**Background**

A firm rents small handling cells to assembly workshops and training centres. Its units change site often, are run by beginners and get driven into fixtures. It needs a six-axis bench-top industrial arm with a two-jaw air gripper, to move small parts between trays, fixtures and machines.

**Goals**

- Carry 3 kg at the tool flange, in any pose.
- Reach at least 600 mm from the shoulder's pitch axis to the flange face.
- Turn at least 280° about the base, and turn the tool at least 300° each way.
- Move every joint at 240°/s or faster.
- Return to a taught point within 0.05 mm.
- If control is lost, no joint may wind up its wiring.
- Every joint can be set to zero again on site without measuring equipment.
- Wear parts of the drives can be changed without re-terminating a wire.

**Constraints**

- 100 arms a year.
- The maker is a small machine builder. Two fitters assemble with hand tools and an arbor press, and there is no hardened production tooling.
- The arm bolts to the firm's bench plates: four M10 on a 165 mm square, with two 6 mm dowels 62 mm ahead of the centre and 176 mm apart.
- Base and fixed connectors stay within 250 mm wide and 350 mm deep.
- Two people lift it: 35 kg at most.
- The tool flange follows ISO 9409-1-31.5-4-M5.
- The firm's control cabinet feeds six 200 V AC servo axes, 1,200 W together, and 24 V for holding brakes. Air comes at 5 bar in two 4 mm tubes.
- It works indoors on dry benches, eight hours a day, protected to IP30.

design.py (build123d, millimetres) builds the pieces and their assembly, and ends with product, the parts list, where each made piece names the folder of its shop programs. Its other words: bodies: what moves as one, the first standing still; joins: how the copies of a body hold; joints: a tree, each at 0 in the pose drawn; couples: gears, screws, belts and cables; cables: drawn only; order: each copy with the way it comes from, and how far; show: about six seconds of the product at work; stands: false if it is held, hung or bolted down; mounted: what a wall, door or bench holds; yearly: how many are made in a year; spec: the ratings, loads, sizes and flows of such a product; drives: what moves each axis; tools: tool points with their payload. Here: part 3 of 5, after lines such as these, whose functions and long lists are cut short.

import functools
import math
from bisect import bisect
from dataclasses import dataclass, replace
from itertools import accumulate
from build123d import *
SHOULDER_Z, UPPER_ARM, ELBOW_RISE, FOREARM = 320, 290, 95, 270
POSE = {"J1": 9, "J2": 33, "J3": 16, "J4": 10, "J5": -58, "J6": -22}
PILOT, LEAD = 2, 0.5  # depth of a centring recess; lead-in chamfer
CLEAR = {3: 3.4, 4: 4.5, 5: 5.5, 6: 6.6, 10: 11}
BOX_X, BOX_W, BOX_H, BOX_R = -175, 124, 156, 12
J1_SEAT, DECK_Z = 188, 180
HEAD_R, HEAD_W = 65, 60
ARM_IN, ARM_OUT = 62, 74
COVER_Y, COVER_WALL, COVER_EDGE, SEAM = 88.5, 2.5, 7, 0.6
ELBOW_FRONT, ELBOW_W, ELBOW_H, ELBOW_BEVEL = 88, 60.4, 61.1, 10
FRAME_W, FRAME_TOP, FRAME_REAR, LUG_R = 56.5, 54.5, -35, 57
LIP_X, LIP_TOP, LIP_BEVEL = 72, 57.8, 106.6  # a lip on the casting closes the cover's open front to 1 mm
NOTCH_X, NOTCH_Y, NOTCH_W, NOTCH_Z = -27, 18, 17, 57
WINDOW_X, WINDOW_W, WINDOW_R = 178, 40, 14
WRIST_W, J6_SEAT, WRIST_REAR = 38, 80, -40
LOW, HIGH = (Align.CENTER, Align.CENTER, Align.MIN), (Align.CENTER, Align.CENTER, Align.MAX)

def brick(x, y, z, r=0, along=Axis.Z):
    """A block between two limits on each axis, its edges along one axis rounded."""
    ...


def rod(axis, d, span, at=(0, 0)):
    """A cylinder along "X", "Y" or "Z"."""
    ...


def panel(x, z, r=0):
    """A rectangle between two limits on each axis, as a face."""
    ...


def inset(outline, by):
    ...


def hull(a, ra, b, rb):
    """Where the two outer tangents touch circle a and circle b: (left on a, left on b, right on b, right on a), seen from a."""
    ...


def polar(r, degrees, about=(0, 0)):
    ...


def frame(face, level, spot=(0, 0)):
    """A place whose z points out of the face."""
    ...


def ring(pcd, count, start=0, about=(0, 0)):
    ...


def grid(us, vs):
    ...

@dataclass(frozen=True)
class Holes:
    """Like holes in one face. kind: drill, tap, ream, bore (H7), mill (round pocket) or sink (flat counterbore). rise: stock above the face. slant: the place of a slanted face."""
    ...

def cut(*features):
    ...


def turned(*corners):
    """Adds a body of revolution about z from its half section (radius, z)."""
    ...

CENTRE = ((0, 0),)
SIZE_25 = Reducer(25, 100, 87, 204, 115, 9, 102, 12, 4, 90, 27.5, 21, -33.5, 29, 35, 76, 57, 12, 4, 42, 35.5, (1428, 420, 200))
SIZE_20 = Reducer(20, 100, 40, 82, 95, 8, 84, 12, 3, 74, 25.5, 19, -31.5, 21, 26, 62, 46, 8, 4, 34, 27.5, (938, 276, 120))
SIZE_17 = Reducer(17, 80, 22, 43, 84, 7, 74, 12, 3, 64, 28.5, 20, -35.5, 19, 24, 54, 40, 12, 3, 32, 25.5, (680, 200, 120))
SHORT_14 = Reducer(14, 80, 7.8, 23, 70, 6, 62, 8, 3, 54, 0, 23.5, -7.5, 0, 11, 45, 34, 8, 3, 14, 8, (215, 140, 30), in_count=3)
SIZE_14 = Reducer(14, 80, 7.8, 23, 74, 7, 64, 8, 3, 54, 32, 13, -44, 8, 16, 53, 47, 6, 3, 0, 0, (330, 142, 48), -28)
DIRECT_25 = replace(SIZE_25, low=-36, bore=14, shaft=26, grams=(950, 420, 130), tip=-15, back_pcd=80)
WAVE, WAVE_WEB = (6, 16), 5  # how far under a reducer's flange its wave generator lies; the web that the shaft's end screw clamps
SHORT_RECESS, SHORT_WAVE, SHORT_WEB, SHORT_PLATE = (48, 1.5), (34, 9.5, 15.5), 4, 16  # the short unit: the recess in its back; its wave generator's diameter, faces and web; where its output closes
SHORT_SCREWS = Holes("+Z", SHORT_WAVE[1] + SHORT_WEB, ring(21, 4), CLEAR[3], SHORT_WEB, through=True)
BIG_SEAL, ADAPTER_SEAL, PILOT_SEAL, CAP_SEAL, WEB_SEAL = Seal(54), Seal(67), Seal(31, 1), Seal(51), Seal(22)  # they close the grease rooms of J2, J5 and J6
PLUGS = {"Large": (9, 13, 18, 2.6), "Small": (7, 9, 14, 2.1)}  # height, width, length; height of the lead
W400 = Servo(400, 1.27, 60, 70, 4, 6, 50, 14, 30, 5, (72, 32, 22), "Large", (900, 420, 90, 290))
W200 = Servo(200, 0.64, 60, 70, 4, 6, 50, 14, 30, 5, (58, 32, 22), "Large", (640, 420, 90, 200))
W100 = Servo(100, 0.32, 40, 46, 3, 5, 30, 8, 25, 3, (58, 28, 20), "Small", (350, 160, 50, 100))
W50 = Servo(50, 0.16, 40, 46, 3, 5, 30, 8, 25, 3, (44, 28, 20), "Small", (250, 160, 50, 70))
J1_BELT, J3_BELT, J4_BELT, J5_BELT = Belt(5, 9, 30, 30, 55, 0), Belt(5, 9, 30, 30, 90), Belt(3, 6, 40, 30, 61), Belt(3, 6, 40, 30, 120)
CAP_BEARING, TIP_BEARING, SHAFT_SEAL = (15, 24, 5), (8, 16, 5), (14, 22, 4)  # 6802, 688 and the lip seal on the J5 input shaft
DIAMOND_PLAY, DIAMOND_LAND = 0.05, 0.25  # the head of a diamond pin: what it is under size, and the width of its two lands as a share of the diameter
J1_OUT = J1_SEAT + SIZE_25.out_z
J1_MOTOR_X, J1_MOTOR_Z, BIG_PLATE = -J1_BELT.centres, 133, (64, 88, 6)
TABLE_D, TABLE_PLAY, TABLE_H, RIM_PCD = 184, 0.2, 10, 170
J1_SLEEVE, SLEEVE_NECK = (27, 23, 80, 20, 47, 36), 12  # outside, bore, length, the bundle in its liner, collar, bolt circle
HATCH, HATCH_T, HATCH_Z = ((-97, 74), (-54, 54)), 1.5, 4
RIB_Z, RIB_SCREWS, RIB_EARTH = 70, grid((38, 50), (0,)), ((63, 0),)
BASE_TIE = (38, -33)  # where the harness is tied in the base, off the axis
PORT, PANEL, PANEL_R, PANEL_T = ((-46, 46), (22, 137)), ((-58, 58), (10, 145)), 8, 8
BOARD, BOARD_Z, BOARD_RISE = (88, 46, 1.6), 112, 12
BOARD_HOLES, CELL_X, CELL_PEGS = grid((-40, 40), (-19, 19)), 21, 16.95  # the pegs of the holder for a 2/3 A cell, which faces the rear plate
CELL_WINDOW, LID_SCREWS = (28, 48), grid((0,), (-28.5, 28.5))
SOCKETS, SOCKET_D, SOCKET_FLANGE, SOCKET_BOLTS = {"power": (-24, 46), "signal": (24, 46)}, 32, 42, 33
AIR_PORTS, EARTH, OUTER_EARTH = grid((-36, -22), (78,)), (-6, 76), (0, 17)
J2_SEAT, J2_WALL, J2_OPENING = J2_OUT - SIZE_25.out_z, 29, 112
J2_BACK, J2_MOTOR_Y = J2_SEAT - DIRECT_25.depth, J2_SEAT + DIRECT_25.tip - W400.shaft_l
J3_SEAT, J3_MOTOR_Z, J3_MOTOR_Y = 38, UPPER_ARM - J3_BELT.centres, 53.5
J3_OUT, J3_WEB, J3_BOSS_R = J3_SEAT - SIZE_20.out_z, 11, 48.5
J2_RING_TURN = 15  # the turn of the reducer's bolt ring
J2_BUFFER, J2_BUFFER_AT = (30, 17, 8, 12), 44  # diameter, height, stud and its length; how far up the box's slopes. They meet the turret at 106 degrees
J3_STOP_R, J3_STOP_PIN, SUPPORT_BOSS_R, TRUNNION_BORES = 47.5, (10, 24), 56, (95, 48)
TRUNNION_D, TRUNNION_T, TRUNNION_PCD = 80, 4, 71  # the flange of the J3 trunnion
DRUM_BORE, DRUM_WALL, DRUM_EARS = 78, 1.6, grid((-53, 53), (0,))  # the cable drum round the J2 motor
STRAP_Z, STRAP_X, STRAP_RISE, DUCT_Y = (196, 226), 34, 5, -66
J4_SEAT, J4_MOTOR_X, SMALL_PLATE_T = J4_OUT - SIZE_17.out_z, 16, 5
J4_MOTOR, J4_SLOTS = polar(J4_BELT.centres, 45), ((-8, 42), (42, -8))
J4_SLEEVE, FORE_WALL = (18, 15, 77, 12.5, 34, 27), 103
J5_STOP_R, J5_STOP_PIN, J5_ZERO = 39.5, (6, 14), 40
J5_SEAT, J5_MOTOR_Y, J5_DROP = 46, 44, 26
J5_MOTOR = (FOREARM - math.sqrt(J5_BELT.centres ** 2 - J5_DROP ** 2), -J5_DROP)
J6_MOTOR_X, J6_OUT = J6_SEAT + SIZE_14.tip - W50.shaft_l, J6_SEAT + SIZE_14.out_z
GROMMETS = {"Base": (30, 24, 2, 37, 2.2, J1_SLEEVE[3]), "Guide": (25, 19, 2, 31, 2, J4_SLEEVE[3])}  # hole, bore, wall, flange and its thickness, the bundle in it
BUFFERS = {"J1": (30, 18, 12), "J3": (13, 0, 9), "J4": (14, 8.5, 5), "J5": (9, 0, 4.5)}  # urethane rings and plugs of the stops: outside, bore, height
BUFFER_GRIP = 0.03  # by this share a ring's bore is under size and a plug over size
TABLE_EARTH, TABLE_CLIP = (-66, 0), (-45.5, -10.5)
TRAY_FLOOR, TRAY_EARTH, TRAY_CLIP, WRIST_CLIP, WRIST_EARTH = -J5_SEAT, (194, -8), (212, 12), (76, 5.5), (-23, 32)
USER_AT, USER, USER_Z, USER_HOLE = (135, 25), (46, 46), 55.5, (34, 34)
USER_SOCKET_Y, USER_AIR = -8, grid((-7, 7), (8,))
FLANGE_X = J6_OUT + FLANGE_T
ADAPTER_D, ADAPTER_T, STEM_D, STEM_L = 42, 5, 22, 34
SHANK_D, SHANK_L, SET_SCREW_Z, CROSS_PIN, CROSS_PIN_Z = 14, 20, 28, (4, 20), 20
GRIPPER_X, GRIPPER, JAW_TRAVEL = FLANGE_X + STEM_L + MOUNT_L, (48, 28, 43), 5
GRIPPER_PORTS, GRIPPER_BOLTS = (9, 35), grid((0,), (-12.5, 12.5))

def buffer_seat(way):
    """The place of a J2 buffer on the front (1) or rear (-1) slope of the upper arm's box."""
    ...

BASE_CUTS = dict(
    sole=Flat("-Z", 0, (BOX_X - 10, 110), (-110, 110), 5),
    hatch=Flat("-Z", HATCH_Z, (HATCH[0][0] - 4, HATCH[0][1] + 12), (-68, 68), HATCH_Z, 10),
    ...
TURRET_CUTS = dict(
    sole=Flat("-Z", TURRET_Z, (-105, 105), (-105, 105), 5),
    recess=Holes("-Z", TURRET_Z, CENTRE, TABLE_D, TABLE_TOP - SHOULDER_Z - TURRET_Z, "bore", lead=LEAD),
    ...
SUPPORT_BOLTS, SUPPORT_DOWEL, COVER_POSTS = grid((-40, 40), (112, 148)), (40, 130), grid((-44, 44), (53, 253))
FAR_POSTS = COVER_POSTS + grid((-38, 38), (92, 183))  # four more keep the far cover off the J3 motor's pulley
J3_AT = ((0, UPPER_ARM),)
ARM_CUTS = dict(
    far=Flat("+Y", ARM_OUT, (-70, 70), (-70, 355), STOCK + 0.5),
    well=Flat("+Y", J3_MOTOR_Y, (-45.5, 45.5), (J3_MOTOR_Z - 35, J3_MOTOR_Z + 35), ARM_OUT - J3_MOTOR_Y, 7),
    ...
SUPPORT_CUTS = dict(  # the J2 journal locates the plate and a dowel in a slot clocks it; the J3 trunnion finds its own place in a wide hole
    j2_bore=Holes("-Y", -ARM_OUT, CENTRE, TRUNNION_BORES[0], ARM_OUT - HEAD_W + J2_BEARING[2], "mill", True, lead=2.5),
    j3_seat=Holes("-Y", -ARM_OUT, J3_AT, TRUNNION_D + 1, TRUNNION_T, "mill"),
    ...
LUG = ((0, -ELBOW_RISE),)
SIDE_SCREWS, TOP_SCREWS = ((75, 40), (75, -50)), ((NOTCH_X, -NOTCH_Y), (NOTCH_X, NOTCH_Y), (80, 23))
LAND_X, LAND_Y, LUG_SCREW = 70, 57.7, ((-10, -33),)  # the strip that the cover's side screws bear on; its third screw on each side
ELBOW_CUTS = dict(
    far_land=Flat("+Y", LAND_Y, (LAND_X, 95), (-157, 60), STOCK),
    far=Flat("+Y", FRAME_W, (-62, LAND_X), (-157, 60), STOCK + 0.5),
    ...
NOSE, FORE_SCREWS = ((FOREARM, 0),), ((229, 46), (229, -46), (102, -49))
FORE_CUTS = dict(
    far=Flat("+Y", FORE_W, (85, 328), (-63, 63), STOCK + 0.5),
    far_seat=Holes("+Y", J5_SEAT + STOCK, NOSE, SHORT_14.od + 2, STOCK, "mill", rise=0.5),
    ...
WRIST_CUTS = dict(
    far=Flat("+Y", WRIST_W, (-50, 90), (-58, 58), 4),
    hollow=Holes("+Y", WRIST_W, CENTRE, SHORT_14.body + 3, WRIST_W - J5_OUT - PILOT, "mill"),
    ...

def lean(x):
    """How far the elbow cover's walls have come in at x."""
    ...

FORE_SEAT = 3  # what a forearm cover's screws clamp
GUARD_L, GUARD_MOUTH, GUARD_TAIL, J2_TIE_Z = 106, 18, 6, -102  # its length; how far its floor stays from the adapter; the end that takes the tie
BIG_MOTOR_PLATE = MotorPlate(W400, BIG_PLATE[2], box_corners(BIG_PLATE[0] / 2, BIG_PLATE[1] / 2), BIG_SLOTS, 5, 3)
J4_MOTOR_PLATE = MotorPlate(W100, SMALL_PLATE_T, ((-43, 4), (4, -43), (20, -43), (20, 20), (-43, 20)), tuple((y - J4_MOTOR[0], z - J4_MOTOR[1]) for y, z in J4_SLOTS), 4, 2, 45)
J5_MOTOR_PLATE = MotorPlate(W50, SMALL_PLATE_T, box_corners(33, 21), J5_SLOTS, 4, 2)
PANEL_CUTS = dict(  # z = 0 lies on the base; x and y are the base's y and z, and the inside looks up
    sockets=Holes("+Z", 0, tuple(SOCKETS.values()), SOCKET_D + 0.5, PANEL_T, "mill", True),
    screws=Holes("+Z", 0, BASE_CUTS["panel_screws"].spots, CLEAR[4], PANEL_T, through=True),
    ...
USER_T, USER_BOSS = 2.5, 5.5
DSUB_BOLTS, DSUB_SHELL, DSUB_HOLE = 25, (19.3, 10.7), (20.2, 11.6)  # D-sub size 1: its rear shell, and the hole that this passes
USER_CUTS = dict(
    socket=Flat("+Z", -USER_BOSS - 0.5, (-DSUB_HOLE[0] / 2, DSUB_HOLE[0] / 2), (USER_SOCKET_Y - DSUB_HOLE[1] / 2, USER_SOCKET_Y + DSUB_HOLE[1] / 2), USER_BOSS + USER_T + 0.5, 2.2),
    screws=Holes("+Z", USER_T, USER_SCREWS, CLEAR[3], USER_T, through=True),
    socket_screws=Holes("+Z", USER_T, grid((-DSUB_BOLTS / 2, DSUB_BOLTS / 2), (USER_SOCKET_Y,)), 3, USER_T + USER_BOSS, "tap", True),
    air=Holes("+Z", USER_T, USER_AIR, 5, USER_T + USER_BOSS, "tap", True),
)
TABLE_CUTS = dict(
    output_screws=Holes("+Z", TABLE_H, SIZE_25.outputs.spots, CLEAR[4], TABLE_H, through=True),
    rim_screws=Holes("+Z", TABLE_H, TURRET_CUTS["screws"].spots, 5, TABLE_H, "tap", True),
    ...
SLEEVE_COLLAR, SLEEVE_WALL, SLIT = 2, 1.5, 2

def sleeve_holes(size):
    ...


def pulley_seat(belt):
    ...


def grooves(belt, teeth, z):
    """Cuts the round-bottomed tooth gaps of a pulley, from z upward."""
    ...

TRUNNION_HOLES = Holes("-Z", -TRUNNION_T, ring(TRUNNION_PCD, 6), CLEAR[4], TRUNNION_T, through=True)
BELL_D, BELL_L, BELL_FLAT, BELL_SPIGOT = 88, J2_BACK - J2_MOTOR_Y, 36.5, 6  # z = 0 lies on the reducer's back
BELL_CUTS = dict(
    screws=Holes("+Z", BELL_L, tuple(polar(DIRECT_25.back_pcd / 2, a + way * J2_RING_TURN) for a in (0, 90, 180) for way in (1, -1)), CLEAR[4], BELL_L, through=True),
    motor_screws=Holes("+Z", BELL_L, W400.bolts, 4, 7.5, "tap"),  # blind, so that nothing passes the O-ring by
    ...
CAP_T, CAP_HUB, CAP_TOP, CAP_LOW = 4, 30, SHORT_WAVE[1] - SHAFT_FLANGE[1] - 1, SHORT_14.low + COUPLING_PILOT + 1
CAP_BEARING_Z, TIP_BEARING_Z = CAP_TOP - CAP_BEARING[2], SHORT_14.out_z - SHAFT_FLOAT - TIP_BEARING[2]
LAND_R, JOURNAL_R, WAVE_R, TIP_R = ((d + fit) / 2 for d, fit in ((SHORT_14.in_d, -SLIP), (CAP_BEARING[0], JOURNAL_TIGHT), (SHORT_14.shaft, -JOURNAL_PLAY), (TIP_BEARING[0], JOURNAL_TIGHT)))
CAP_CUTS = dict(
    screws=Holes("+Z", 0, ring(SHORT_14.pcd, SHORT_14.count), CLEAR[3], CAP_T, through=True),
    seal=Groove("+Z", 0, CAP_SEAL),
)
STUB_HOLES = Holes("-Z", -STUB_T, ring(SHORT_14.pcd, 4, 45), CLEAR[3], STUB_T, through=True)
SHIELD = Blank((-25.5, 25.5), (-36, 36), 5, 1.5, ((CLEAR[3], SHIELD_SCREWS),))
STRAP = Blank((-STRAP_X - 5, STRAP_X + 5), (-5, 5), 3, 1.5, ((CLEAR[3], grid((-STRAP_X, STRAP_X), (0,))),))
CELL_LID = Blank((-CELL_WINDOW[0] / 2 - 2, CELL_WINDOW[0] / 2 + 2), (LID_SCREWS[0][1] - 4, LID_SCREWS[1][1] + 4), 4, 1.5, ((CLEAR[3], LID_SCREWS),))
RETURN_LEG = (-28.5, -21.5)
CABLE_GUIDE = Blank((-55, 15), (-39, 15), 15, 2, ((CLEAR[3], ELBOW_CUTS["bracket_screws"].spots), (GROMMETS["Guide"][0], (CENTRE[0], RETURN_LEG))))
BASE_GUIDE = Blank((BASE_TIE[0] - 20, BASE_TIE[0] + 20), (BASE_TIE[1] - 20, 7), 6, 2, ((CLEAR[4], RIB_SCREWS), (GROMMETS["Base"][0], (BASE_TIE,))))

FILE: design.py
def make_short_housing():
    """Open at the back, where a recess centres the cap."""
    unit, (recess, deep), bore = SHORT_14, SHORT_RECESS, SHORT_WAVE[0] / 2 + 0.2
    top, race, floor = unit.out_z - PILOT - 1, unit.out_d / 2 + 0.45, unit.flange - 1
    with BuildPart() as housing:
        turned((recess / 2, 0), (unit.od / 2, 0), (unit.od / 2, unit.flange), (unit.body / 2, unit.flange), (unit.body / 2, top - LEAD), (unit.body / 2 - LEAD, top),
               (race, top), (race, floor), (bore, floor), (bore, deep), (recess / 2, deep))
        cut(Holes("+Z", unit.flange, ring(unit.pcd, unit.count), unit.screw + 0.5, unit.flange, through=True))
    return housing.part.solid()


def make_short_output():
    """The bore in its middle takes the input shaft's second bearing."""
    unit, bore, seat = SHORT_14, SHORT_WAVE[0] / 2 + 0.2, TIP_BEARING[1] / 2
    r, floor, (pin, pin_l) = unit.out_d / 2, unit.flange - 0.7, unit.dowel
    with BuildPart() as output:
        turned((bore, floor), (r, floor), (r, unit.out_z - 0.4), (r - 0.4, unit.out_z), (seat, unit.out_z), (seat, SHORT_PLATE + LEAD), (seat + LEAD, SHORT_PLATE), (bore, SHORT_PLATE))
        cut(unit.outputs, Holes("+Z", unit.out_z, ring(unit.out_pcd, 1), pin, pin_l / 2 + 1, "sink"))
    return output.part.solid()


def make_short_generator():
    d, low, top = SHORT_WAVE
    with BuildPart() as generator:
        add(rod("Z", d, (low, top)))
        cut(Holes("+Z", top, CENTRE, d - 6, top - low - SHORT_WEB, "sink"), Holes("-Z", low, CENTRE, SHORT_14.shaft, SHORT_WEB, "bore", True, lead=0.7), SHORT_SCREWS)
    return generator.part.solid()


@functools.cache
def make_wave_generator(unit, motor):
    """Keyed on the motor's shaft and drawn against its end; the Oldham disc between hub and cam stays undrawn."""
    hub, cam, well = unit.shaft / 2, unit.out_d / 2 - 4, motor.key
    with BuildPart() as generator:
        turned((unit.bore / 2 + LEAD, unit.low), (hub, unit.low), (hub, -WAVE[1]), (cam, -WAVE[1]), (cam, -WAVE[0]), (well, -WAVE[0]), (well, unit.tip + WAVE_WEB),
               (CLEAR[motor.key] / 2, unit.tip + WAVE_WEB), (CLEAR[motor.key] / 2, unit.tip), (unit.bore / 2, unit.tip), (unit.bore / 2, unit.low + LEAD))
        add(brick((0, motor.keyway), (-motor.key / 2, motor.key / 2), (unit.low, unit.tip)), mode=Mode.SUBTRACT)
    return generator.part.solid()


@functools.cache
def make_reducer_input(unit):
    with BuildPart() as shaft:
        turned((unit.bore / 2, unit.low), (unit.in_d / 2, unit.low), (unit.in_d / 2, unit.low + 7), (unit.shaft / 2, unit.low + 7), (unit.shaft / 2, unit.out_z + 1), (unit.bore / 2, unit.out_z + 1))
        if unit.depth > WAVE[1]:
            turned((unit.bore / 2, -WAVE[1]), (unit.out_d / 2 - 4, -WAVE[1]), (unit.out_d / 2 - 4, -WAVE[0]), (unit.bore / 2, -WAVE[0]))
        cut(unit.inputs)
    return shaft.part.solid()


def servo_section(motor, top, length):
    """A length of the motor's square body, its corners relieved for the screws."""
    half, relief = motor.square / 2, motor.pcd / 2 / math.sqrt(2) - motor.screw - 0.6
    add(brick((-half, half), (-half, half), (top - length, top)))
    add([brick(sorted((a * relief, a * 2 * half)), sorted((b * relief, b * 2 * half)), (top - length, top), motor.screw) for a in (1, -1) for b in (1, -1)], mode=Mode.SUBTRACT)


def motor_girth(motor):
    """What a tie goes round: the motor's body, and on its +x side the two leads."""
    r, flat = motor.square / 2, motor.pcd / 2 / math.sqrt(2) - motor.screw - 0.6
    _, wide, _, lead = PLUGS[motor.plug]
    half = [(-r, flat), (-flat, r), (flat, r), (r, flat), (r + 2 * lead - 0.2, wide / 2 + 3)]
    return Face(Wire.make_polygon([*half[::-1], *[(x, -y) for x, y in half]]))


def plug_insert(size, kind, tight=0):
    """The keyed insert of a plug, which holds in its socket by its contacts and latch."""
    _, wide, long, _ = PLUGS[size]
    x, y = wide / 2 - 1.5 + tight, long / 2 - 3 + tight
    return brick((-x, x), (-y, y - 3 * (kind == "encoder")), (-2.5, 0), 1)


@functools.cache
def make_motor_plug(size, kind):
    high, wide, long, _ = PLUGS[size]
    with BuildPart() as plug:
        Box(wide, long, high, align=LOW)
        fillet(plug.edges().filter_by(Axis.Y).group_by(Axis.Z)[-1], 2)
        add(plug_insert(size, kind, 0.01))
    return plug.part.solid()


@functools.cache
def make_servo_stator(motor):
    half = motor.square / 2
    with BuildPart() as case:
        servo_section(motor, -motor.flange, motor.lengths[0] - motor.flange)
        add(brick((-half, half), (-half, half), (-motor.flange, 0), motor.screw))
        add(rod("Z", motor.pilot, (0, 2.5)))
        add([rod("Z", 0.5 * motor.square + 1, (5 - motor.lengths[0], -11)), rod("Z", motor.shaft + 0.1, (-200, 5))], mode=Mode.SUBTRACT)
        cut(Holes("+Z", 0, motor.bolts, CLEAR[motor.screw], motor.flange, through=True))
    return case.part.solid()


@functools.cache
def make_servo_brake(motor):
    top, length = -motor.lengths[0], motor.lengths[1]
    with BuildPart() as brake:
        servo_section(motor, top, length)
        add([rod("Z", 0.6 * motor.square + 1, (top - 9.2, top - 5.8)), rod("Z", motor.shaft + 1, (-200, 0))], mode=Mode.SUBTRACT)
    return brake.part.solid()


@functools.cache
def make_servo_encoder(motor):
    top, length = -sum(motor.lengths[:2]), motor.lengths[2]
    with BuildPart() as encoder:
        servo_section(motor, top, length)
        add([motor.socket(kind) * plug_insert(motor.plug, kind) for kind in ("power", "encoder")], mode=Mode.SUBTRACT)
        add(rod("Z", 0.55 * motor.square, (top - length + 5, top)), mode=Mode.SUBTRACT)
    return encoder.part.solid()


@functools.cache
def make_servo_rotor(motor):
    brake, encoder = -motor.lengths[0], -sum(motor.lengths[:2])
    with BuildPart() as rotor:
        add(rod("Z", motor.shaft, (encoder - 7, motor.shaft_l)))
        chamfer(rotor.edges().sort_by(Axis.Z)[-1], LEAD)
        add(rod("Z", 0.5 * motor.square, (brake + 6, -12)))  # magnets
        add(rod("Z", 0.6 * motor.square, (brake - 9, brake - 6)))  # brake disc
        add(rod("Z", 0.5 * motor.square, (encoder - 7, encoder - 6)))  # code disc
        add(brick((0, motor.key_top), (-motor.key / 2, motor.key / 2), (8, motor.shaft_l - 1.5)))
        cut(motor.end_thread)
    return rotor.part.solid()


@functools.cache
def make_motor_pulley(belt, motor):
    land, _, _, _, face, flange, hub, hub_l, screw = belt.form
    tip, top = belt.radius(belt.driver) - land, hub_l + 2 * flange + face
    with BuildPart() as pulley:
        turned((motor.shaft / 2, 0), (hub / 2, 0), (hub / 2, hub_l), (tip + 2.1, hub_l), (tip + 2.1, hub_l + flange), (tip, hub_l + flange), (tip, top - flange), (tip + 2.1, top - flange), (tip + 2.1, top), (motor.shaft / 2, top))
        grooves(belt, belt.driver, hub_l + flange)
        add(brick((0, motor.keyway), (-motor.key / 2, motor.key / 2), (0, top)), mode=Mode.SUBTRACT)
        add(rod("Y", screw, (0, hub), (0, hub_l / 2)), mode=Mode.SUBTRACT)
    return pulley.part.solid()


@functools.cache
def make_belt(belt):
    land, back, deep, wide = belt.form[:4]
    r1, r2, c, a = belt.radius(belt.driven), belt.radius(belt.driver), belt.centres, belt.slant
    run, wrap = c * math.cos(a), r2 * (math.pi - 2 * a)

    def along(s, h):
        """The point that lies s along the loop from the top of the reducer's pulley, and h outside the pitch line."""
        if s < run:
            return (r1 + h) * math.sin(a) + s * math.cos(a), (r1 + h) * math.cos(a) - s * math.sin(a)
        if s < run + wrap:
            return polar(r2 + h, math.degrees(math.pi / 2 - a - (s - run) / r2), (c, 0))
        if (s := s - run - wrap) < run:
            return c + (r2 + h) * math.sin(a) - s * math.cos(a), -(r2 + h) * math.cos(a) - s * math.sin(a)
        return polar(r1 + h, math.degrees(a - math.pi / 2 - (s - run) / r1))

    tooth = [(-0.5 * wide, 0), (-0.42 * wide, 0.5 * deep), (-0.18 * wide, 0.88 * deep), (0.18 * wide, 0.88 * deep), (0.42 * wide, 0.5 * deep), (0.5 * wide, 0)]
    inside = [along((k + 0.5) * belt.pitch + u, -land - h) for k in range(belt.teeth) for u, h in tooth]
    left1, left2, right2, right1 = hull((0, 0), r1 + back, (c, 0), r2 + back)
    with BuildPart() as loop:
        with BuildSketch(Plane.XY.offset(-belt.width / 2)):
            with BuildLine():
                Line(left1, left2)
                ThreePointArc(left2, (c + r2 + back, 0), right2)
                Line(right2, right1)
                ThreePointArc(right1, (-r1 - back, 0), left1)
            make_face()
            Polygon(*inside[::-1], align=None, mode=Mode.SUBTRACT)
        extrude(amount=belt.width, dir=(0, 0, 1))
    return loop.part.solid()


@functools.cache
def make_bearing_ring(size, outer):
    """One ring of a thin section ball bearing on z = 0; the ball set is drawn with the inner ring."""
    bore, od, width = size
    pitch, ball = (bore + od) / 4, (od - bore) / 4
    span = (pitch + 0.3 * ball, od / 2) if outer else (bore / 2, pitch - 0.3 * ball)
    with BuildPart() as race:
        with BuildSketch(Plane.XZ) as half:
            add(panel(span, (0, width)))
            chamfer(half.vertices(), 0.3)
            with Locations((pitch, width / 2)):
                Circle(ball * (0.52 if outer else 0.5), mode=Mode.SUBTRACT if outer else Mode.ADD)
        revolve(axis=Axis.Z)
    return race.part.solid()


@functools.cache
def make_screw(standard, d, length):
    """The origin lies under the head, or on top of a set screw; the shank points down."""
    r, tip = d / 2, 0.12 * d
    head, key = {3: (5.5, 2.5), 4: (7, 3), 5: (8.5, 4), 6: (10, 5), 12: (18, 10)}[d]
    shank = [(0, -length), (r - tip, -length), (r, tip - length)]
    top, key, rim = {
        "ISO4762": (d, key, [(r, 0), (head / 2, 0), (head / 2, 0.9 * d), (head / 2 - 0.1 * d, d)]),
        "ISO7380": (0.55 * d, key - 0.5, [(r, 0), (0.95 * d, 0), (0.95 * d, 0.1 * d), (0.8 * d, 0.3 * d), (0.45 * d, 0.55 * d)]),
        "ISO4026": (0, d / 2, [(r, 0)]),
    }[standard]
    with BuildPart() as screw:
        turned(*shank, *rim, (0, top))
        with BuildSketch(Plane.XY.offset(top)):
            RegularPolygon(key / 2, 6, major_radius=False)
        extrude(amount=-0.45 * d, mode=Mode.SUBTRACT)
    return screw.part.solid()


@functools.cache
def make_dowel(d, length):
    with BuildPart() as pin:
        Cylinder(d / 2, length, align=LOW)
        chamfer(pin.edges().filter_by(GeomType.CIRCLE), d / 10)
    return pin.part.solid()


@functools.cache
def make_diamond_pin(d, length):
    """The head, below, is relieved along x, toward the joint's axis: the pilot centres the link, and the pin only clocks it."""
    head, lead, land = d - DIAMOND_PLAY, d / 10, d * DIAMOND_LAND
    with BuildPart() as pin:
        turned((0, 0), (head / 2 - lead, 0), (head / 2, lead), (head / 2, length / 2), (d / 2, length / 2 + lead), (d / 2, length - lead), (d / 2 - lead, length), (0, length))
        with BuildSketch():
            Circle(d)
            reach = land / 2 + head / 2 * math.tan(math.radians(30))
            Polygon((reach, 0), (0, reach * math.sqrt(3)), (-reach, 0), (0, -reach * math.sqrt(3)), align=None, mode=Mode.SUBTRACT)
        extrude(amount=length / 2, mode=Mode.SUBTRACT)
    return pin.part.solid()


def make_spring_pin():
    d, length = CROSS_PIN
    with BuildPart() as pin:
        Cylinder(d / 2, length, align=LOW)
        chamfer(pin.edges().filter_by(GeomType.CIRCLE), 0.3)
        add([rod("Z", 0.6 * d, (0, length)), brick((-0.2, 0.2), (0, d), (0, length))], mode=Mode.SUBTRACT)
    return pin.part.solid()


@functools.cache
def make_buffer(joint):
    """A ring is stretched over its screw's head, a plug squeezed into its seat."""
    outside, bore, high = BUFFERS[joint]
    with BuildPart() as buffer:
        Cylinder(outside / 2 * (1 if bore else 1 + BUFFER_GRIP), high, align=LOW)
        if bore:
            Hole(bore / 2 * (1 - BUFFER_GRIP))
    return buffer.part.solid()


def make_j2_buffer():
    d, high, stud, stud_l = J2_BUFFER
    with BuildPart() as buffer:
        Cylinder(d / 2, high, align=LOW)
        fillet(buffer.edges().sort_by(Axis.Z)[-1], 3)
        Cylinder(stud / 2, stud_l, align=HIGH)
    return buffer.part.solid()


WASHERS = {4: (4.3, 9, 0.8), 5: (5.3, 10, 1)}  # ISO 7089: bore, outside, thickness


@functools.cache
def make_washer(d):
    bore, outside, thick = WASHERS[d]
    with BuildPart() as washer:
        Cylinder(outside / 2, thick, align=LOW)
        Hole(bore / 2)
    return washer.part.solid()


@functools.cache
def make_standoff(length):
    with BuildPart() as post:
        with BuildSketch():
            RegularPolygon(2.75, 6, major_radius=False)
        extrude(amount=length)
        Cylinder(1.5, 6, align=HIGH)
        cut(Holes("+Z", length, CENTRE, 3, min(length - 0.8, 7), "sink"))
    return post.part.solid()


@functools.cache
def make_o_ring(size):
    with BuildPart() as seal:
        Torus(size.radius, size.cord / 2)
    return seal.part.solid()


def make_shaft_seal():
    """Its closed side lies on z = 0 and its sprung lip looks up, to the grease; rim and lip are drawn into bore and shaft."""
    shaft, bore, wide = SHAFT_SEAL
    r, rim = shaft / 2, bore / 2 + 0.05
    with BuildPart() as seal:
        turned((rim - 0.3, 0), (rim, 0.4), (rim, wide - 0.4), (rim - 0.3, wide), (rim - 1, wide), (rim - 1, 1.1), (r + 1.3, 1.1), (r + 1.3, wide - 0.2), (r + 0.8, wide - 0.2), (r - 0.15, 0.7 * wide), (r + 0.6, 1.1), (r + 0.6, 0))
    return seal.part.solid()


SOCKET_BACK = 9
SOCKET_KEYS = {"power": (0, 100), "signal": (0, 140)}  # so that neither plug fits the other socket

def make_round_socket(name):
    """A square-flanged socket with pins, for rear mounting, so that it stays on the harness; the flange bears on z = 0."""
    half, top = SOCKET_FLANGE / 2, PANEL_T + 15
    with BuildPart() as socket:
        add(brick((-half, half), (-half, half), (-3, 0), 4))
        add(rod("Z", SOCKET_D, (-SOCKET_BACK, top)))
        cut(Holes("+Z", top, CENTRE, SOCKET_D - 5, 12, "sink"), Holes("+Z", 0, ring(SOCKET_BOLTS * math.sqrt(2), 4, 45), CLEAR[3], 3, through=True))
        add([rod("Z", 1.2, (top - 13, top - 4), spot) for spot in ring(7, 6) + ring(14, 12) + ring(21, 18)])
        add(rod("Z", 1.2, (top - 13, top - 2)))  # the earth pin makes first
        add([Rot(0, 0, turn) * brick((SOCKET_D / 2 - 4, SOCKET_D / 2 - 2), (-1, 1), (top - 13, top - 1)) for turn in SOCKET_KEYS[name]])
    return socket.part.solid()


def make_user_socket():
    """A D-sub 9 socket; its flange bears on z = 0."""
    with BuildPart() as socket:
        add(brick((-15.4, 15.4), (-6.2, 6.2), (0, 1), 1))
        add(brick(*[(-size / 2, size / 2) for size in DSUB_SHELL], (-USER_T - USER_BOSS - 1, 0), 2.5))
        add(brick((-8.2, 8.2), (-4, 4), (1, 6), 2.5))
        cut(Holes("+Z", 1, grid((-DSUB_BOLTS / 2, DSUB_BOLTS / 2), (0,)), 3.1, 1, through=True))
        cut(Holes("+Z", 6, grid((-5.5, -2.75, 0, 2.75, 5.5), (1.4,)) + grid((-4.1, -1.4, 1.4, 4.1), (-1.4,)), 1.1, 4, "sink"))
    return socket.part.solid()


FITTING_L, ELBOW_FITTING = 16, (10, 15)


def make_air_fitting():
    with BuildPart() as fitting:
        with BuildSketch():
            RegularPolygon(4, 6, major_radius=False)
        extrude(amount=4)
        turned((0, -3.5), (2.5, -3.5), (2.5, 1), (4, 1), (4, FITTING_L - 2), (3.2, FITTING_L - 2), (3.2, FITTING_L - 1), (4, FITTING_L - 1), (4, FITTING_L), (0, FITTING_L))
        add([rod("Z", 2.4, (-4, 6)), rod("Z", 4.1, (4, FITTING_L))], mode=Mode.SUBTRACT)
    return fitting.part.solid()


def make_jack_post():
    """The user's plug screws into its 4-40 thread."""
    with BuildPart() as post:
        with BuildSketch():
            RegularPolygon(2.38, 6, major_radius=False, rotation=30)
        extrude(amount=5)
        Cylinder(1.5, 7, align=HIGH)
        cut(Holes("+Z", 5, CENTRE, 2.8, 4, "sink"))
    return post.part.solid()


def make_air_elbow(needle=()):
    """A push-in elbow for 4 mm tube; the tube leaves along +y."""
    high, reach = ELBOW_FITTING
    with BuildPart() as elbow:
        with BuildSketch():
            RegularPolygon(4, 6, major_radius=False)
        extrude(amount=4)
        turned((0, -3.5), (2.5, -3.5), (2.5, 1), (3.9, 1), (3.9, 4), (4.8, 4), (4.8, 15), *(needle or [(0, 15)]))
        add(rod("Y", 8, (0, reach), (0, high)))
        add([rod("Z", 2.4, (-4, high + 1.5)), rod("Y", 4.1, (0, reach), (0, high))], mode=Mode.SUBTRACT)
    return elbow.part.solid()


def make_speed_valve():
    return make_air_elbow(needle=[(2, 15), (2, 18), (3.5, 18), (3.5, 22), (0, 22)])


TIE, TIE_HEAD, TIE_NECK, PAD = (3.6, 1.2), (4.6, 6.4, 6.2), (1.2, 8), (40, 10, 4.5)  # TIE_NECK: wall and length


@functools.cache
def make_grommet(name):
    """A rubber sleeve that snaps into its wall; its neck is drawn as the tie closes it on the bundle."""
    hole, bore, wall, flange, thick, bundle = GROMMETS[name]
    neck, end = bundle + 2 * TIE_NECK[0], -thick - TIE_NECK[1]
    outline = ((bundle, -thick), (bundle, end), (neck, end), (neck, -thick - 1), (bore + 2 * TIE_NECK[0], -thick), (flange, -thick), (flange, 0), (hole, 0), (hole, wall), (flange, wall), (flange, wall + thick), (bore, wall + thick), (bore, 0))
    with BuildPart() as grommet:
        turned(*[(d / 2, z) for d, z in outline])
    return grommet.part.solid()


def make_guide_bush():
    """A smooth nylon bush, in which the bundle turns freely. Its head seats on z = 0, and six barbed fingers snap behind the wall."""
    hole, bore, wall, flange, *_ = GROMMETS["Guide"]
    r, end = hole / 2 - 0.05, -wall - 5
    with BuildPart() as bush:
        turned((bore / 2 + 1, 1.5), (flange / 2 - 1, 1.5), (flange / 2 - 1, 0), (r, 0), (r, -wall), (r + 0.45, -wall - 0.1), (r - 0.5, end), (r - 1.2, end), (r - 1.2, -0.5), (bore / 2, 0), (bore / 2, 0.8))
        with Locations((0, 0, -0.8)):
            with PolarLocations(r, 6):
                Box(6, 2, -end, align=HIGH, mode=Mode.SUBTRACT)
    return bush.part.solid()


LINER_L = 10


@functools.cache
def make_liner(size):
    """A slit rubber tube. It is laid round the bundle once all plugs are through, and pushed into the sleeve's neck."""
    _, bore, _, bundle, *_ = size
    with BuildPart() as liner:
        Cylinder(bore / 2 + 0.1, LINER_L, align=HIGH)
        Hole(bundle / 2)
        add(brick((0, bore), (-0.25, 0.25), (-LINER_L, 0)), mode=Mode.SUBTRACT)
    return liner.part.solid()


MOTOR_TIES = {"Motor": W50, "J2": W400}
TIES = {name: size[5] + 2 * TIE_NECK[0] for name, size in GROMMETS.items()} | {name: motor.square for name, motor in MOTOR_TIES.items()} | {  # the diameter that each closes on
    "J1": J1_SLEEVE[1] + 2 * SLEEVE_WALL, "J4": J4_SLEEVE[1] + 2 * SLEEVE_WALL, "Drum": DRUM_BORE + 2 * DRUM_WALL + 6, "Stem": STEM_D + 4}


@functools.cache
def make_cable_tie(name):
    """Drawn tight round a neck, the cable drum, the adapter's stem or a motor, which then takes the pull on the cables."""
    r, (wide, thick), (high, long, across) = TIES[name] / 2, TIE, TIE_HEAD
    with BuildSketch() as held:
        if name in MOTOR_TIES:
            add(motor_girth(MOTOR_TIES[name]))
        else:
            Circle(r)
    with BuildPart() as tie:
        extrude(inset(held.sketch, -thick), wide / 2, both=True)
        with Locations((-r - high / 2 - 0.2, 0, 0)):
            Box(high, long, across)
        extrude(held.sketch, across, both=True, mode=Mode.SUBTRACT)
    return tie.part.solid()


CLIPS, CLIP_W, CLIP_T, CLIP_REACH = {"Earth": 5, "Lead": 7.2, "Tube": 8}, 9.5, 1.2, 10.5  # what each closes on; width, thickness, from the screw to the bundle


@functools.cache
def make_p_clip(name):
    """Its screw stands at the origin, and the bundle runs along y."""
    d, span = CLIPS[name], (-CLIP_W / 2, CLIP_W / 2)
    centre = (CLIP_REACH, CLIP_T + d / 2)
    with BuildPart() as clip:
        add([brick((-4.5, CLIP_REACH), span, (0, 2 * CLIP_T)), rod("Y", d + 2 * CLIP_T, span, centre)])
        add([rod("Y", d, span, centre), rod("Z", CLEAR[4], (0, 3))], mode=Mode.SUBTRACT)
    return clip.part.solid()


def make_cable_pad():
    """Sponge rubber 7 thick, drawn as the cables under a strap squeeze it."""
    with BuildPart() as pad:
        Box(*PAD, align=LOW)
    return pad.part.solid()


def make_screw_cap():
    """Hides a socket head in its counterbore; its barb, 0.35 over size, holds it there."""
    with BuildPart() as cap:
        turned((0, -2), (1.95, -2), (1.95, 0), (4.8, 0), (5.175, 0.8), (4.9, 0.8), (4.9, 1.2), (4.6, 1.5), (0, 1.5))
    return cap.part.solid()


def make_toothed_washer():
    with BuildPart() as washer:
        with BuildSketch():
            Circle(4)
            Circle(2.15, mode=Mode.SUBTRACT)
            with PolarLocations(4, 8):
                Rectangle(2, 0.8, mode=Mode.SUBTRACT)
        extrude(amount=0.5)
    return washer.part.solid()


def make_earth_lug():
    with BuildPart() as lug:
        add([rod("Z", 8, (0, 0.8)), brick((-2, 2), (-9, 0), (0, 0.8)), brick((-2.2, 2.2), (-15, -8), (0, 4.4), 1.5, Axis.Y)])
        add(rod("Z", 4.3, (0, 1)), mode=Mode.SUBTRACT)
    return lug.part.solid()


GRIPPER_HOLES = [Holes("-X", 0, GRIPPER_BOLTS, 4, 9, "sink"), Holes("+Z", GRIPPER[2] / 2, grid(GRIPPER_PORTS, (0,)), 5, 4.5, "sink")]


def make_gripper_body():
    long, wide, high = GRIPPER
    with BuildPart() as body:
        add(brick((0, long), (-wide / 2, wide / 2), (-high / 2, high / 2), 1.5, Axis.X))
        add([brick((long - 7, long - 3), (-8, 8), (-20, 20)), brick((long - 4, long), (-5.1, 5.1), (-20, 20))], mode=Mode.SUBTRACT)
        cut(*GRIPPER_HOLES, Holes("-Y", -wide / 2, grid((24,), (-16, 16)), 5, wide, through=True))
    return body.part.solid()


def make_gripper_jaw():
    """Drawn open, in the body's coordinates."""
    long = GRIPPER[0]
    with BuildPart() as jaw:
        add(brick((long - 6.95, long - 3.05), (-7.95, 7.95), (JAW_TRAVEL + 0.5, 19.95)))
        add(brick((long - 4, long + 4), (-5, 5), (JAW_TRAVEL + 0.5, 19.95)))
        add(brick((long + 3, long + 20), (-5, 5), (9, 16), 1, Axis.Z))
        cut(Holes("+Z", 16, grid((long + 9, long + 16), (0,)), 3, 7, through=True))
    return jaw.part.solid()


BASE = Location((0, 0, 0), (0, 0, -90))
TURRET = BASE * Location((0, 0, SHOULDER_Z), (0, 0, POSE["J1"]))
ARM = TURRET * Rot(0, POSE["J2"], 0)
ELBOW = ARM * Pos(0, 0, UPPER_ARM) * Rot(0, POSE["J3"], 0) * Pos(0, 0, ELBOW_RISE)
FORE = ELBOW * Rot(POSE["J4"], 0, 0)
HAND = FORE * Pos(FOREARM, 0, 0) * Rot(0, POSE["J5"], 0)
TOOL = HAND * Rot(POSE["J6"], 0, 0)


# ---------------------------------------------------------------- where each piece sits, joint by joint
# Every screw of a reducer, motor, pulley, stop or link, and every set screw, goes in with medium thread locker


@dataclass(frozen=True)
class Fitted:
    piece: str
    body: str
    role: str
    place: Location


FITTED, FLIP = [], Rot(180, 0, 0)
CAP, BUTTON, SET = "Cap screw", "Button screw", "Set screw"
STRONG = "High-tensile screw"  # grade 12.9, black and oiled, not plated; twelve M4 at 6 kN, on washers, hold 308 N m at J1 and J2 by friction alone
STANDARDS = {CAP: "ISO4762", STRONG: "ISO4762", BUTTON: "ISO7380", SET: "ISO4026"}
SCREWS, DOWELS = {}, set()
REDUCERS = {SIZE_25: "Size 25 reducer", DIRECT_25: "Direct size 25 reducer", SIZE_20: "Size 20 reducer", SIZE_17: "Size 17 reducer", SHORT_14: "Short size 14 reducer", SIZE_14: "Size 14 reducer"}
O_RINGS = {BIG_SEAL: "O-ring", ADAPTER_SEAL: "Adapter O-ring", PILOT_SEAL: "Pilot O-ring", CAP_SEAL: "Cap O-ring", WEB_SEAL: "Web O-ring"}
MOTORS = {}  # for each joint: its motor, the body that carries it, and the place of its face


def fit(piece, body, *places, role=None):
    FITTED.extend(Fitted(piece, body, role or piece, place) for place in places)


def screw(role, body, kind, d, length, places):
    SCREWS[f"{kind} M{d}x{length}"] = f"{STANDARDS[kind]} M{d}x{length}" + " 12.9" * (kind == STRONG)
    fit(f"{kind} M{d}x{length}", body, *places, role=role)


def screw_on_washer(role, body, d, length, places, kind=CAP):
    fit(f"Washer M{d}", body, *places, role=f"{role} washers")
    screw(f"{role} screws", body, kind, d, length, [place * Pos(0, 0, WASHERS[d][2]) for place in places])


def dowel(role, body, size, *places):
    DOWELS.add(size)
    fit("Hardened dowel {}x{}".format(*size), body, *places, role=role)


def fit_earth(name, body, place, turn):
    """A lug on a toothed washer, under a screw that holds nothing else; turn points its barrel."""
    fit("Toothed washer", body, place, role=f"{name} earth washer")
    fit("Earth lug", body, place * Pos(0, 0, 0.5) * Rot(0, 0, turn), role=f"{name} earth lug")
    screw(f"{name} earth screw", body, BUTTON, 4, 6, [place * Pos(0, 0, 1.3)])


def fit_clip(name, body, place):
    fit(f"{name} clip", body, place)
    screw(f"{name} clip screw", body, BUTTON, 4, 8, [place * Pos(0, 0, 2 * CLIP_T)])


def fit_sleeve(joint, size, body, place):
    fit(f"{joint} sleeve", body, place)
    screw(f"{joint} sleeve screws", body, BUTTON, 3, 6, on(place, sleeve_holes(size)))
    fit(f"{joint} liner", body, place * Pos(0, 0, SLEEVE_NECK))
    fit(f"{joint} tie", body, place * Pos(0, 0, SLEEVE_NECK - TIE_HEAD[2] / 2) * Rot(0, 0, 90))


def fit_seal(role, body, seal, face):
    """An O-ring in its groove or step, under the place of that face."""
    fit(O_RINGS[seal], body, face * Pos(0, 0, -seal.depth / 2), role=role)


def on(link, holes, lift=0):
    """The places over a set of holes, lifted by what the screws clamp."""
    return [link * place for place in holes.places(lift)]


def at(piece):
    return [row.place for row in FITTED if row.piece == piece]


def fit_grommet(name, body, *places):
    """A grommet at each place, with a tie on its neck."""
    fit(f"{name} grommet", body, *places)
    fit(f"{name} tie", body, *[place * Pos(0, 0, -GROMMETS[name][4] - TIE_NECK[1] + TIE_HEAD[2] / 2) for place in places])


def fit_reducer(joint, unit, fixed, moving, seat, output, turn=0):
    """seat and output: the reducer's place on the fixed and on the moving link. Returns the place of its input end."""
    fit(f"{REDUCERS[unit]} housing", fixed, seat * Rot(0, 0, turn), role=f"{joint} housing")
    fit(f"{REDUCERS[unit]} output", moving, output, role=f"{joint} output")
    length = {"J1": 20, "J2": 16, "J3": 16, "J5": 16}.get(joint, 12)
    heads = Pos(0, 0, -CAP_T) * FLIP if unit is SHORT_14 else Pos(0, 0, unit.flange)
    screw(f"{joint} reducer screws", fixed, CAP, unit.screw, length, [seat * Pos(*spot) * heads for spot in ring(unit.pcd, unit.count, turn)])
    fit("Diamond pin {}x{}".format(*unit.dowel), moving, output * Pos(unit.out_pcd / 2, 0, unit.out_z - unit.dowel[1] / 2), role=f"{joint} dowel")
    return seat * Pos(0, 0, unit.low) * FLIP


def fit_input(joint, unit, piece, place, grip):
    """The reducer's input shaft, and the pulley that is screwed to it."""
    fit(f"{REDUCERS[unit]} input", f"{joint} input", place * FLIP * Pos(0, 0, -unit.low), role=f"{joint} input")
    fit(piece, f"{joint} input", place)
    screw(f"{joint} input screws", f"{joint} input", CAP, 3, 2 * int(grip / 2 + 2), [place * Pos(*spot, grip) for spot in unit.inputs.spots])


def fit_motor(joint, motor, body, face, rotor_body, rotor):
    MOTORS[joint] = motor, body, face
    for part in ("stator", "brake", "encoder"):
        fit(f"{motor.watts} W motor {part}", body, face, role=f"{joint} {part}")
    for kind in ("power", "encoder"):
        fit(f"{motor.plug} {kind} plug", body, face * motor.socket(kind), role=f"{joint} plugs")
    fit(f"{motor.watts} W motor rotor", rotor_body, rotor, role=f"{joint} rotor")
    screw(f"{joint} motor screws", body, CAP, motor.screw, 2 * motor.flange, [face * Pos(*spot, -motor.flange) * FLIP for spot in motor.bolts])


def fit_direct_drive(joint, unit, motor, body, end, face):
    seat = end * FLIP * Pos(0, 0, -unit.low)
    fit(f"{REDUCERS[unit]} input", f"{joint} input", seat, role=f"{joint} input")
    screw(f"{joint} end screw", f"{joint} input", CAP, motor.key, motor.key + 7, [seat * Pos(0, 0, unit.tip + WAVE_WEB)])
    fit_motor(joint, motor, body, face, f"{joint} input", Plane(face.position, end.x_axis.direction, face.z_axis.direction).location)


def fit_motor_tie(joint):
    """Holds both leads on the motor's side, just ahead of their plugs."""
    motor, body, face = MOTORS[joint]
    fit("Motor tie", body, face * Pos(0, 0, 3 - sum(motor.lengths) + PLUGS[motor.plug][2] + 0.5), role=f"{joint} motor tie")


def fit_belt_drive(joint, unit, motor, belt, body, end, plate, place, plugs, hangs, teeth_first=False):
    """The motor's plate lies at place, its plugs turned by plugs; one that hangs is screwed from the motor's side."""
    axis, gap = end.z_axis.direction, place.position - end.position
    stage = Plane(end.position, gap - axis * gap.dot(axis), axis).location
    top, run = 90 - math.degrees(belt.slant), belt.centres * math.cos(belt.slant)
    fit_input(joint, unit, f"{joint} pulley", stage * Rot(0, 0, top + 180 / belt.driven), pulley_seat(belt))
    fit(f"{joint} belt", body, stage * Pos(0, 0, belt.middle))
    first = (math.ceil(run / belt.pitch - 0.5) + 0.5) * belt.pitch
    mesh = stage * Pos(belt.centres, 0, belt.middle) * Rot(0, 0, top - math.degrees((first - run) / belt.radius(belt.driver)))
    _, _, _, _, face, flange, _, hub_l, set_screw = belt.form
    key, shaft = mesh.x_axis.direction, place.z_axis.direction
    pulley = Plane(mesh.position, key, -shaft if teeth_first else shaft).location * Pos(0, 0, -hub_l - flange - face / 2)
    fit_motor(joint, motor, body, place * Rot(0, 0, plugs), f"{joint} rotor", Plane(place.position, key, shaft).location)
    fit(f"Motor pulley {belt.pitch}M", f"{joint} rotor", pulley, role=f"{joint} motor pulley")
    length = 6
    screw(f"{joint} set screw", f"{joint} rotor", SET, set_screw, length, [pulley * frame("+Y", motor.shaft / 2 + length, (0, hub_l / 2))])
    fit("Big motor plate" if plate is BIG_MOTOR_PLATE else f"{joint} motor plate", body, place, role=f"{joint} plate")
    heads = FLIP if hangs else Pos(0, 0, plate.thick)
    screw_on_washer(f"{joint} plate", body, plate.screw, 4 * plate.screw - 4, [place * Pos(*slot) * heads for slot in plate.slots])


# Base and J1
fit("Base", "base", BASE)
fit("Bottom plate", "base", BASE * Pos(0, 0, HATCH_Z - HATCH_T))
screw("bottom screws", "base", BUTTON, 4, 8, on(BASE, BASE_CUTS["hatch_screws"], HATCH_T))
J1_END = fit_reducer("J1", SIZE_25, "base", "turret", BASE * Pos(0, 0, J1_SEAT), TURRET * Pos(0, 0, J1_SEAT - SHOULDER_Z))
fit_belt_drive("J1", SIZE_25, W400, J1_BELT, "base", J1_END, BIG_MOTOR_PLATE, BASE * Pos(J1_MOTOR_X, 0, J1_MOTOR_Z), 90, hangs=True, teeth_first=True)
HOLDER = BASE * Pos(0, 0, RIB_Z - BASE_GUIDE.thick)
fit("Base cable guide", "base", HOLDER)
fit_grommet("Base", "base", HOLDER * Pos(*BASE_TIE))
screw("holder screws", "base", BUTTON, 4, 8, on(BASE, BASE_CUTS["rib_screws"], BASE_GUIDE.thick))
TABLE = TURRET * Pos(0, 0, J1_OUT - PILOT - SHOULDER_Z)
fit("Turntable", "turret", TABLE)
screw_on_washer("J1 output", "turret", 4, 14, on(TABLE, TABLE_CUTS["output_screws"]), STRONG)
fit("Dowel 6x14", "turret", *on(TABLE, TABLE_CUTS["dowel"], 1 - TABLE_H), role="table dowel")
screw("table stop", "turret", STRONG, 12, 12, [place * FLIP for place in on(TABLE, TABLE_CUTS["stop"], -TABLE_H)])
screw("base stop", "base", STRONG, 12, 12, on(BASE, BASE_CUTS["stop"]))
fit("J1 buffer", "base", *on(BASE, BASE_CUTS["stop"]))
fit_sleeve("J1", J1_SLEEVE, "turret", TABLE * Pos(0, 0, TABLE_H))
fit_earth("base", "base", *on(BASE, BASE_CUTS["earth"]), 180)
fit_earth("turret", "turret", TABLE * Pos(*TABLE_EARTH, TABLE_H), 90)
fit_clip("Earth", "turret", TABLE * Pos(*TABLE_CLIP, TABLE_H) * Rot(0, 0, 90))

# Rear plate
REAR = BASE * frame("+X", BOX_X)
fit("Rear plate", "base", REAR)
screw("rear screws", "base", CAP, 4, 14, on(BASE, BASE_CUTS["panel_screws"], PANEL_T))
for name, spot in SOCKETS.items():
    fit(f"{name.title()} socket", "base", REAR * Pos(*spot) * FLIP, role="round sockets")
screw("socket screws", "base", CAP, 3, 10, on(REAR, PANEL_CUTS["socket_screws"], 3))
fit("Air fitting", "base", *on(REAR, PANEL_CUTS["air"]), role="inner fittings")
fit("Air fitting", "base", *[place * FLIP for place in on(REAR, PANEL_CUTS["air"], -PANEL_T)], role="outer fittings")
fit_earth("rear", "base", REAR * Pos(*EARTH), 90)
TERMINAL = REAR * Pos(*OUTER_EARTH, -PANEL_T) * FLIP  # for the installer's second earth lead
fit("Toothed washer", "base", TERMINAL, role="terminal washer")
screw("terminal screw", "base", BUTTON, 4, 8, [TERMINAL * Pos(0, 0, 0.5)])
LID = REAR * Pos(CELL_X, BOARD_Z, -PANEL_T) * FLIP  # the cell is changed from outside with the cabinet on, so no turn count is lost
fit("Cell lid", "base", LID)
screw("lid screws", "base", BUTTON, 3, 6, [LID * Pos(*spot, CELL_LID.thick) for spot in LID_SCREWS])
fit("Standoff M3x12", "base", *on(REAR, PANEL_CUTS["posts"]), role="board posts")
BOARD_AT = REAR * Pos(0, BOARD_Z, BOARD_RISE)
fit("Encoder board", "base", BOARD_AT)
screw("board screws", "base", BUTTON, 3, 6, on(REAR, PANEL_CUTS["posts"], BOARD_RISE + BOARD[2]))

# Turret and J2
fit("Turret", "turret", TURRET)
screw("turret screws", "turret", CAP, 5, 12, on(TURRET, TURRET_CUTS["screw_seats"], -TURRET_CUTS["screw_seats"].depth))
fit("Screw cap", "turret", *on(TURRET, TURRET_CUTS["screw_seats"], -1.5))
J2_END = fit_reducer("J2", DIRECT_25, "turret", "upper arm", TURRET * frame("+Y", J2_SEAT), ARM * frame("+Y", J2_SEAT), J2_RING_TURN)
fit_direct_drive("J2", DIRECT_25, W400, "turret", J2_END, TURRET * frame("+Y", J2_MOTOR_Y) * Rot(0, 0, 90))
BELL = TURRET * frame("-Y", J2_BACK)
fit("J2 motor adapter", "turret", BELL)
screw("bell screws", "turret", CAP, 4, 25, on(BELL, BELL_CUTS["screws"]))
fit_seal("J2 motor seal", "turret", BIG_SEAL, *on(BELL, BELL_CUTS["motor_seal"]))
fit(O_RINGS[ADAPTER_SEAL], "turret", BELL * Pos(0, 0, -BELL_SPIGOT / 2))
fit("J2 lead guard", "turret", MOTORS["J2"][2])
fit("J2 tie", "turret", MOTORS["J2"][2] * Pos(0, 0, J2_TIE_Z))
fit("J2 bearing outer ring", "turret", TURRET * frame("+Y", -HEAD_W))
fit("J2 bearing inner ring", "upper arm", TURRET * frame("+Y", -HEAD_W))

# Upper arm and J3
fit("Upper arm", "upper arm", ARM)
screw_on_washer("J2 output", "upper arm", 4, 16, on(ARM, ARM_CUTS["output_screws"]), STRONG)
fit("J2 buffer", "upper arm", *[ARM * buffer_seat(way) for way in (1, -1)])
J3_END = fit_reducer("J3", SIZE_20, "upper arm", "elbow", ARM * frame("-Y", J3_SEAT, J3_AT[0]), ELBOW * frame("-Y", J3_SEAT, LUG[0]))
fit_belt_drive("J3", SIZE_20, W200, J3_BELT, "upper arm", J3_END, BIG_MOTOR_PLATE, ARM * frame("+Y", J3_MOTOR_Y, (0, J3_MOTOR_Z)) * Rot(0, 0, -90), 180, hangs=False)
fit("Side support", "upper arm", ARM)
fit("Dowel 6x14", "upper arm", *on(ARM, ARM_CUTS["dowel"], -8), role="support dowel")
screw("support screws", "upper arm", CAP, 6, 25, on(ARM, SUPPORT_CUTS["screws"]))
fit("J3 buffer", "upper arm", *on(ARM, SUPPORT_CUTS["stop"].seats, -BUFFERS["J3"][2]))
TRUNNION = ARM * frame("+Y", TRUNNION_T - ARM_OUT, J3_AT[0])
fit("J3 trunnion", "upper arm", TRUNNION)
screw("trunnion screws", "upper arm", CAP, 4, 12, on(TRUNNION, TRUNNION_HOLES))
DRUM = ARM * frame("-Y", -ARM_OUT)
fit("Cable drum", "upper arm", DRUM)
screw("drum screws", "upper arm", BUTTON, 3, 8, on(ARM, SUPPORT_CUTS["drum_screws"], 3))
fit("Drum tie", "upper arm", DRUM * Pos(0, DRUM_BORE / 2 + DRUM_WALL - TIES["Drum"] / 2, 5.5) * Rot(0, 0, -120))
fit_earth("arm", "upper arm", *on(ARM, SUPPORT_CUTS["earth"]), -90)
fit("J3 bearing outer ring", "elbow", ELBOW * frame("+Y", -FRAME_W, LUG[0]))
fit("J3 bearing inner ring", "upper arm", ELBOW * frame("+Y", -FRAME_W, LUG[0]))
STRAP_POSTS = replace(SUPPORT_CUTS["posts"], spots=SUPPORT_CUTS["posts"].spots[len(COVER_POSTS):])
fit("Standoff M3x5", "upper arm", *on(ARM, STRAP_POSTS))
fit("Cable strap", "upper arm", *[ARM * frame("-Y", -ARM_OUT - STRAP_RISE, (0, z)) for z in STRAP_Z])
fit("Cable pad", "upper arm", *[ARM * frame("-Y", DUCT_Y, (0, z)) for z in STRAP_Z])
screw("strap screws", "upper arm", BUTTON, 3, 5, on(ARM, STRAP_POSTS, STRAP_RISE + STRAP.thick))
for name, posts in (("Near", replace(SUPPORT_CUTS["posts"], spots=COVER_POSTS)), ("Far", replace(ARM_CUTS["posts"], spots=FAR_POSTS))):
    fit("Standoff M3x12", "upper arm", *on(ARM, posts), role=f"{name} posts")
    fit(f"{name} arm cover", "upper arm", ARM)
    screw(f"{name} arm cover screws", "upper arm", BUTTON, 3, 8, on(ARM, posts, COVER_Y - ARM_OUT))

# Elbow and J4
fit("Elbow", "elbow", ELBOW)
screw_on_washer("J3 output", "elbow", 4, 14, on(ELBOW, replace(ELBOW_CUTS["output_screws"], face="-Y", level=J3_WEB)), STRONG)
dowel("J3 stop pin", "elbow", J3_STOP_PIN, *on(ELBOW, ELBOW_CUTS["stop"], -14.5))
J4_END = fit_reducer("J4", SIZE_17, "elbow", "forearm", ELBOW * frame("+X", J4_SEAT), FORE * frame("+X", J4_SEAT))
fit_belt_drive("J4", SIZE_17, W100, J4_BELT, "elbow", J4_END, J4_MOTOR_PLATE, ELBOW * frame("+X", J4_MOTOR_X, J4_MOTOR), -90, hangs=True)
fit_motor_tie("J4")
screw("elbow stop", "elbow", STRONG, 5, 8, on(ELBOW, ELBOW_CUTS["j4_stop"]))
fit("J4 buffer", "elbow", *on(ELBOW, ELBOW_CUTS["j4_stop"]))
fit_earth("elbow", "elbow", *on(ELBOW, ELBOW_CUTS["earth"]), 90)
GUIDE = ELBOW * frame("+X", FRAME_REAR - CABLE_GUIDE.thick)
fit("Cable guide", "elbow", GUIDE)
fit_grommet("Guide", "elbow", GUIDE * Pos(*RETURN_LEG))
fit("Guide bush", "elbow", GUIDE * FLIP)
screw("guide screws", "elbow", BUTTON, 3, 8, on(ELBOW, ELBOW_CUTS["bracket_screws"], CABLE_GUIDE.thick))
fit("Elbow cover", "elbow", ELBOW)
for name in ("near", "far"):
    screw(f"{name} elbow cover screws", "elbow", BUTTON, 3, 8, on(ELBOW, ELBOW_CUTS[f"{name}_screws"], ELBOW_W - lean(SIDE_SCREWS[0][0]) - LAND_Y)
          + on(ELBOW, ELBOW_CUTS[f"{name}_lug_screw"], ELBOW_W - lean(LUG_SCREW[0][0]) - FRAME_W))
fit("Standoff M3x6", "elbow", *on(ELBOW, ELBOW_CUTS["front_screw"]), role="elbow post")
screw("top elbow cover screws", "elbow", BUTTON, 3, 8, on(ELBOW, ELBOW_CUTS["top_screws"], NOTCH_Z - FRAME_TOP))
screw("front elbow cover screw", "elbow", BUTTON, 3, 6, on(ELBOW, ELBOW_CUTS["front_seat"], ELBOW_H - lean(TOP_SCREWS[2][0]) - LIP_TOP))

# Forearm and J5
fit("Forearm", "forearm", FORE)
screw("J4 output screws", "forearm", CAP, 3, 12, on(FORE, replace(FORE_CUTS["output_screws"], face="+X", level=FORE_WALL)))
fit_sleeve("J4", J4_SLEEVE, "forearm", FORE * frame("+X", FORE_WALL))
screw("forearm stop", "forearm", STRONG, 5, 8, on(FORE, FORE_CUTS["j4_stop"]))
J5_FLANGE = J5_SEAT + SHORT_14.flange
J5_UNIT, J5_OUTPUT = FORE * frame("-Y", J5_FLANGE, NOSE[0]), HAND * frame("-Y", J5_FLANGE)
J5_END = fit_reducer("J5", SHORT_14, "forearm", "wrist", J5_UNIT, J5_OUTPUT)
fit_belt_drive("J5", SHORT_14, W50, J5_BELT, "forearm", J5_END, J5_MOTOR_PLATE, FORE * frame("+Y", J5_MOTOR_Y, J5_MOTOR), -90, hangs=False)
J5_SHAFT, = at(f"{REDUCERS[SHORT_14]} input")
fit("J5 input shaft", "J5 input", J5_SHAFT)
screw("J5 wave screws", "J5 input", BUTTON, 3, 8, on(J5_SHAFT, SHORT_SCREWS))
for name, body, place in (("Cap", "forearm", J5_UNIT * Pos(0, 0, CAP_BEARING_Z)), ("Tip", "wrist", J5_OUTPUT * Pos(0, 0, TIP_BEARING_Z))):
    fit(f"{name} bearing outer ring", body, place)
    fit(f"{name} bearing inner ring", "J5 input", place)
fit("J5 cap", "forearm", J5_UNIT)
fit("Shaft seal", "forearm", J5_UNIT * Pos(0, 0, CAP_LOW))
fit_seal("J5 cap seal", "forearm", CAP_SEAL, *on(J5_UNIT, CAP_CUTS["seal"]))
STUB = FORE * frame("+Y", -J5_SEAT, NOSE[0])
fit("Stub shaft", "forearm", STUB)
screw("stub screws", "forearm", CAP, 3, 8, on(STUB, STUB_HOLES))
fit("J5 bearing outer ring", "wrist", HAND * frame("+Y", -WRIST_W))
fit("J5 bearing inner ring", "forearm", HAND * frame("+Y", -WRIST_W))
fit("Shield", "forearm", FORE * frame("+X", WINDOW_X))
screw("shield screws", "forearm", BUTTON, 3, 6, on(FORE, FORE_CUTS["shield_screws"], SHIELD.thick))
dowel("J5 stop pin", "forearm", J5_STOP_PIN, *on(FORE, FORE_CUTS["j5_stop"], -J5_STOP_PIN[1]))
fit_earth("forearm", "forearm", FORE * frame("-Y", TRAY_FLOOR, TRAY_EARTH), 180)
fit_clip("Lead", "forearm", FORE * frame("-Y", TRAY_FLOOR, TRAY_CLIP) * Rot(0, 0, 90))
USER_PLATE = FORE * Pos(*USER_AT, USER_Z)
fit("User plate", "forearm", USER_PLATE)
screw("user plate screws", "forearm", BUTTON, 3, 8, on(USER_PLATE, USER_CUTS["screws"]))
fit("User socket", "forearm", USER_PLATE * Pos(0, USER_SOCKET_Y, USER_T))
fit("Jack post", "forearm", *on(USER_PLATE, USER_CUTS["socket_screws"], 1))

fit("Air elbow", "forearm", *[place * Rot(0, 0, -45) for place in on(USER_PLATE, USER_CUTS["air"])])
fit("Air fitting", "forearm", *[place * FLIP for place in on(USER_PLATE, USER_CUTS["air"], -USER_T - USER_BOSS)], role="user fittings")
for name in ("Near", "Far"):
    fit(f"{name} forearm cover", "forearm", FORE)
    screw(f"{name} forearm cover screws", "forearm", CAP, 3, 8, on(FORE, FORE_CUTS[f"{name.lower()}_screws"], FORE_SEAT))

# Wrist and J6
fit("Wrist", "wrist", HAND)
screw("J5 output screws", "wrist", CAP, 3, 8, on(HAND, WRIST_CUTS["screw_seats"], -WRIST_CUTS["screw_seats"].depth))
J6_END = fit_reducer("J6", SIZE_14, "wrist", "tool", HAND * frame("+X", J6_SEAT), TOOL * frame("+X", J6_SEAT))
fit_direct_drive("J6", SIZE_14, W50, "wrist", J6_END, HAND * frame("+X", J6_MOTOR_X) * Rot(0, 0, 180))
fit_motor_tie("J6")
for role, seal, seat in (("J5 web seal", WEB_SEAL, "web_seal"), ("J6 front seal", BIG_SEAL, "front_seal"), ("J6 motor seal", PILOT_SEAL, "motor_seal")):
    fit_seal(role, "wrist", seal, *on(HAND, WRIST_CUTS[seat]))
fit("J5 buffer", "wrist", *on(HAND, WRIST_CUTS["stop"].seats, -BUFFERS["J5"][2]))
fit_earth("wrist", "wrist", *on(HAND, WRIST_CUTS["earth"]), 180)
fit_clip("Tube", "wrist", *on(HAND, WRIST_CUTS["clip_screw"]))
fit("Wrist cover", "wrist", HAND)
screw("wrist cover screws", "wrist", CAP, 3, 10, on(HAND, WRIST_CUTS["tail_screws"], 5))

# Tool flange and gripper
FLANGE, ADAPTER, MOUNT = [TOOL * frame("+X", x) for x in (J6_OUT, FLANGE_X, FLANGE_X + STEM_L)]
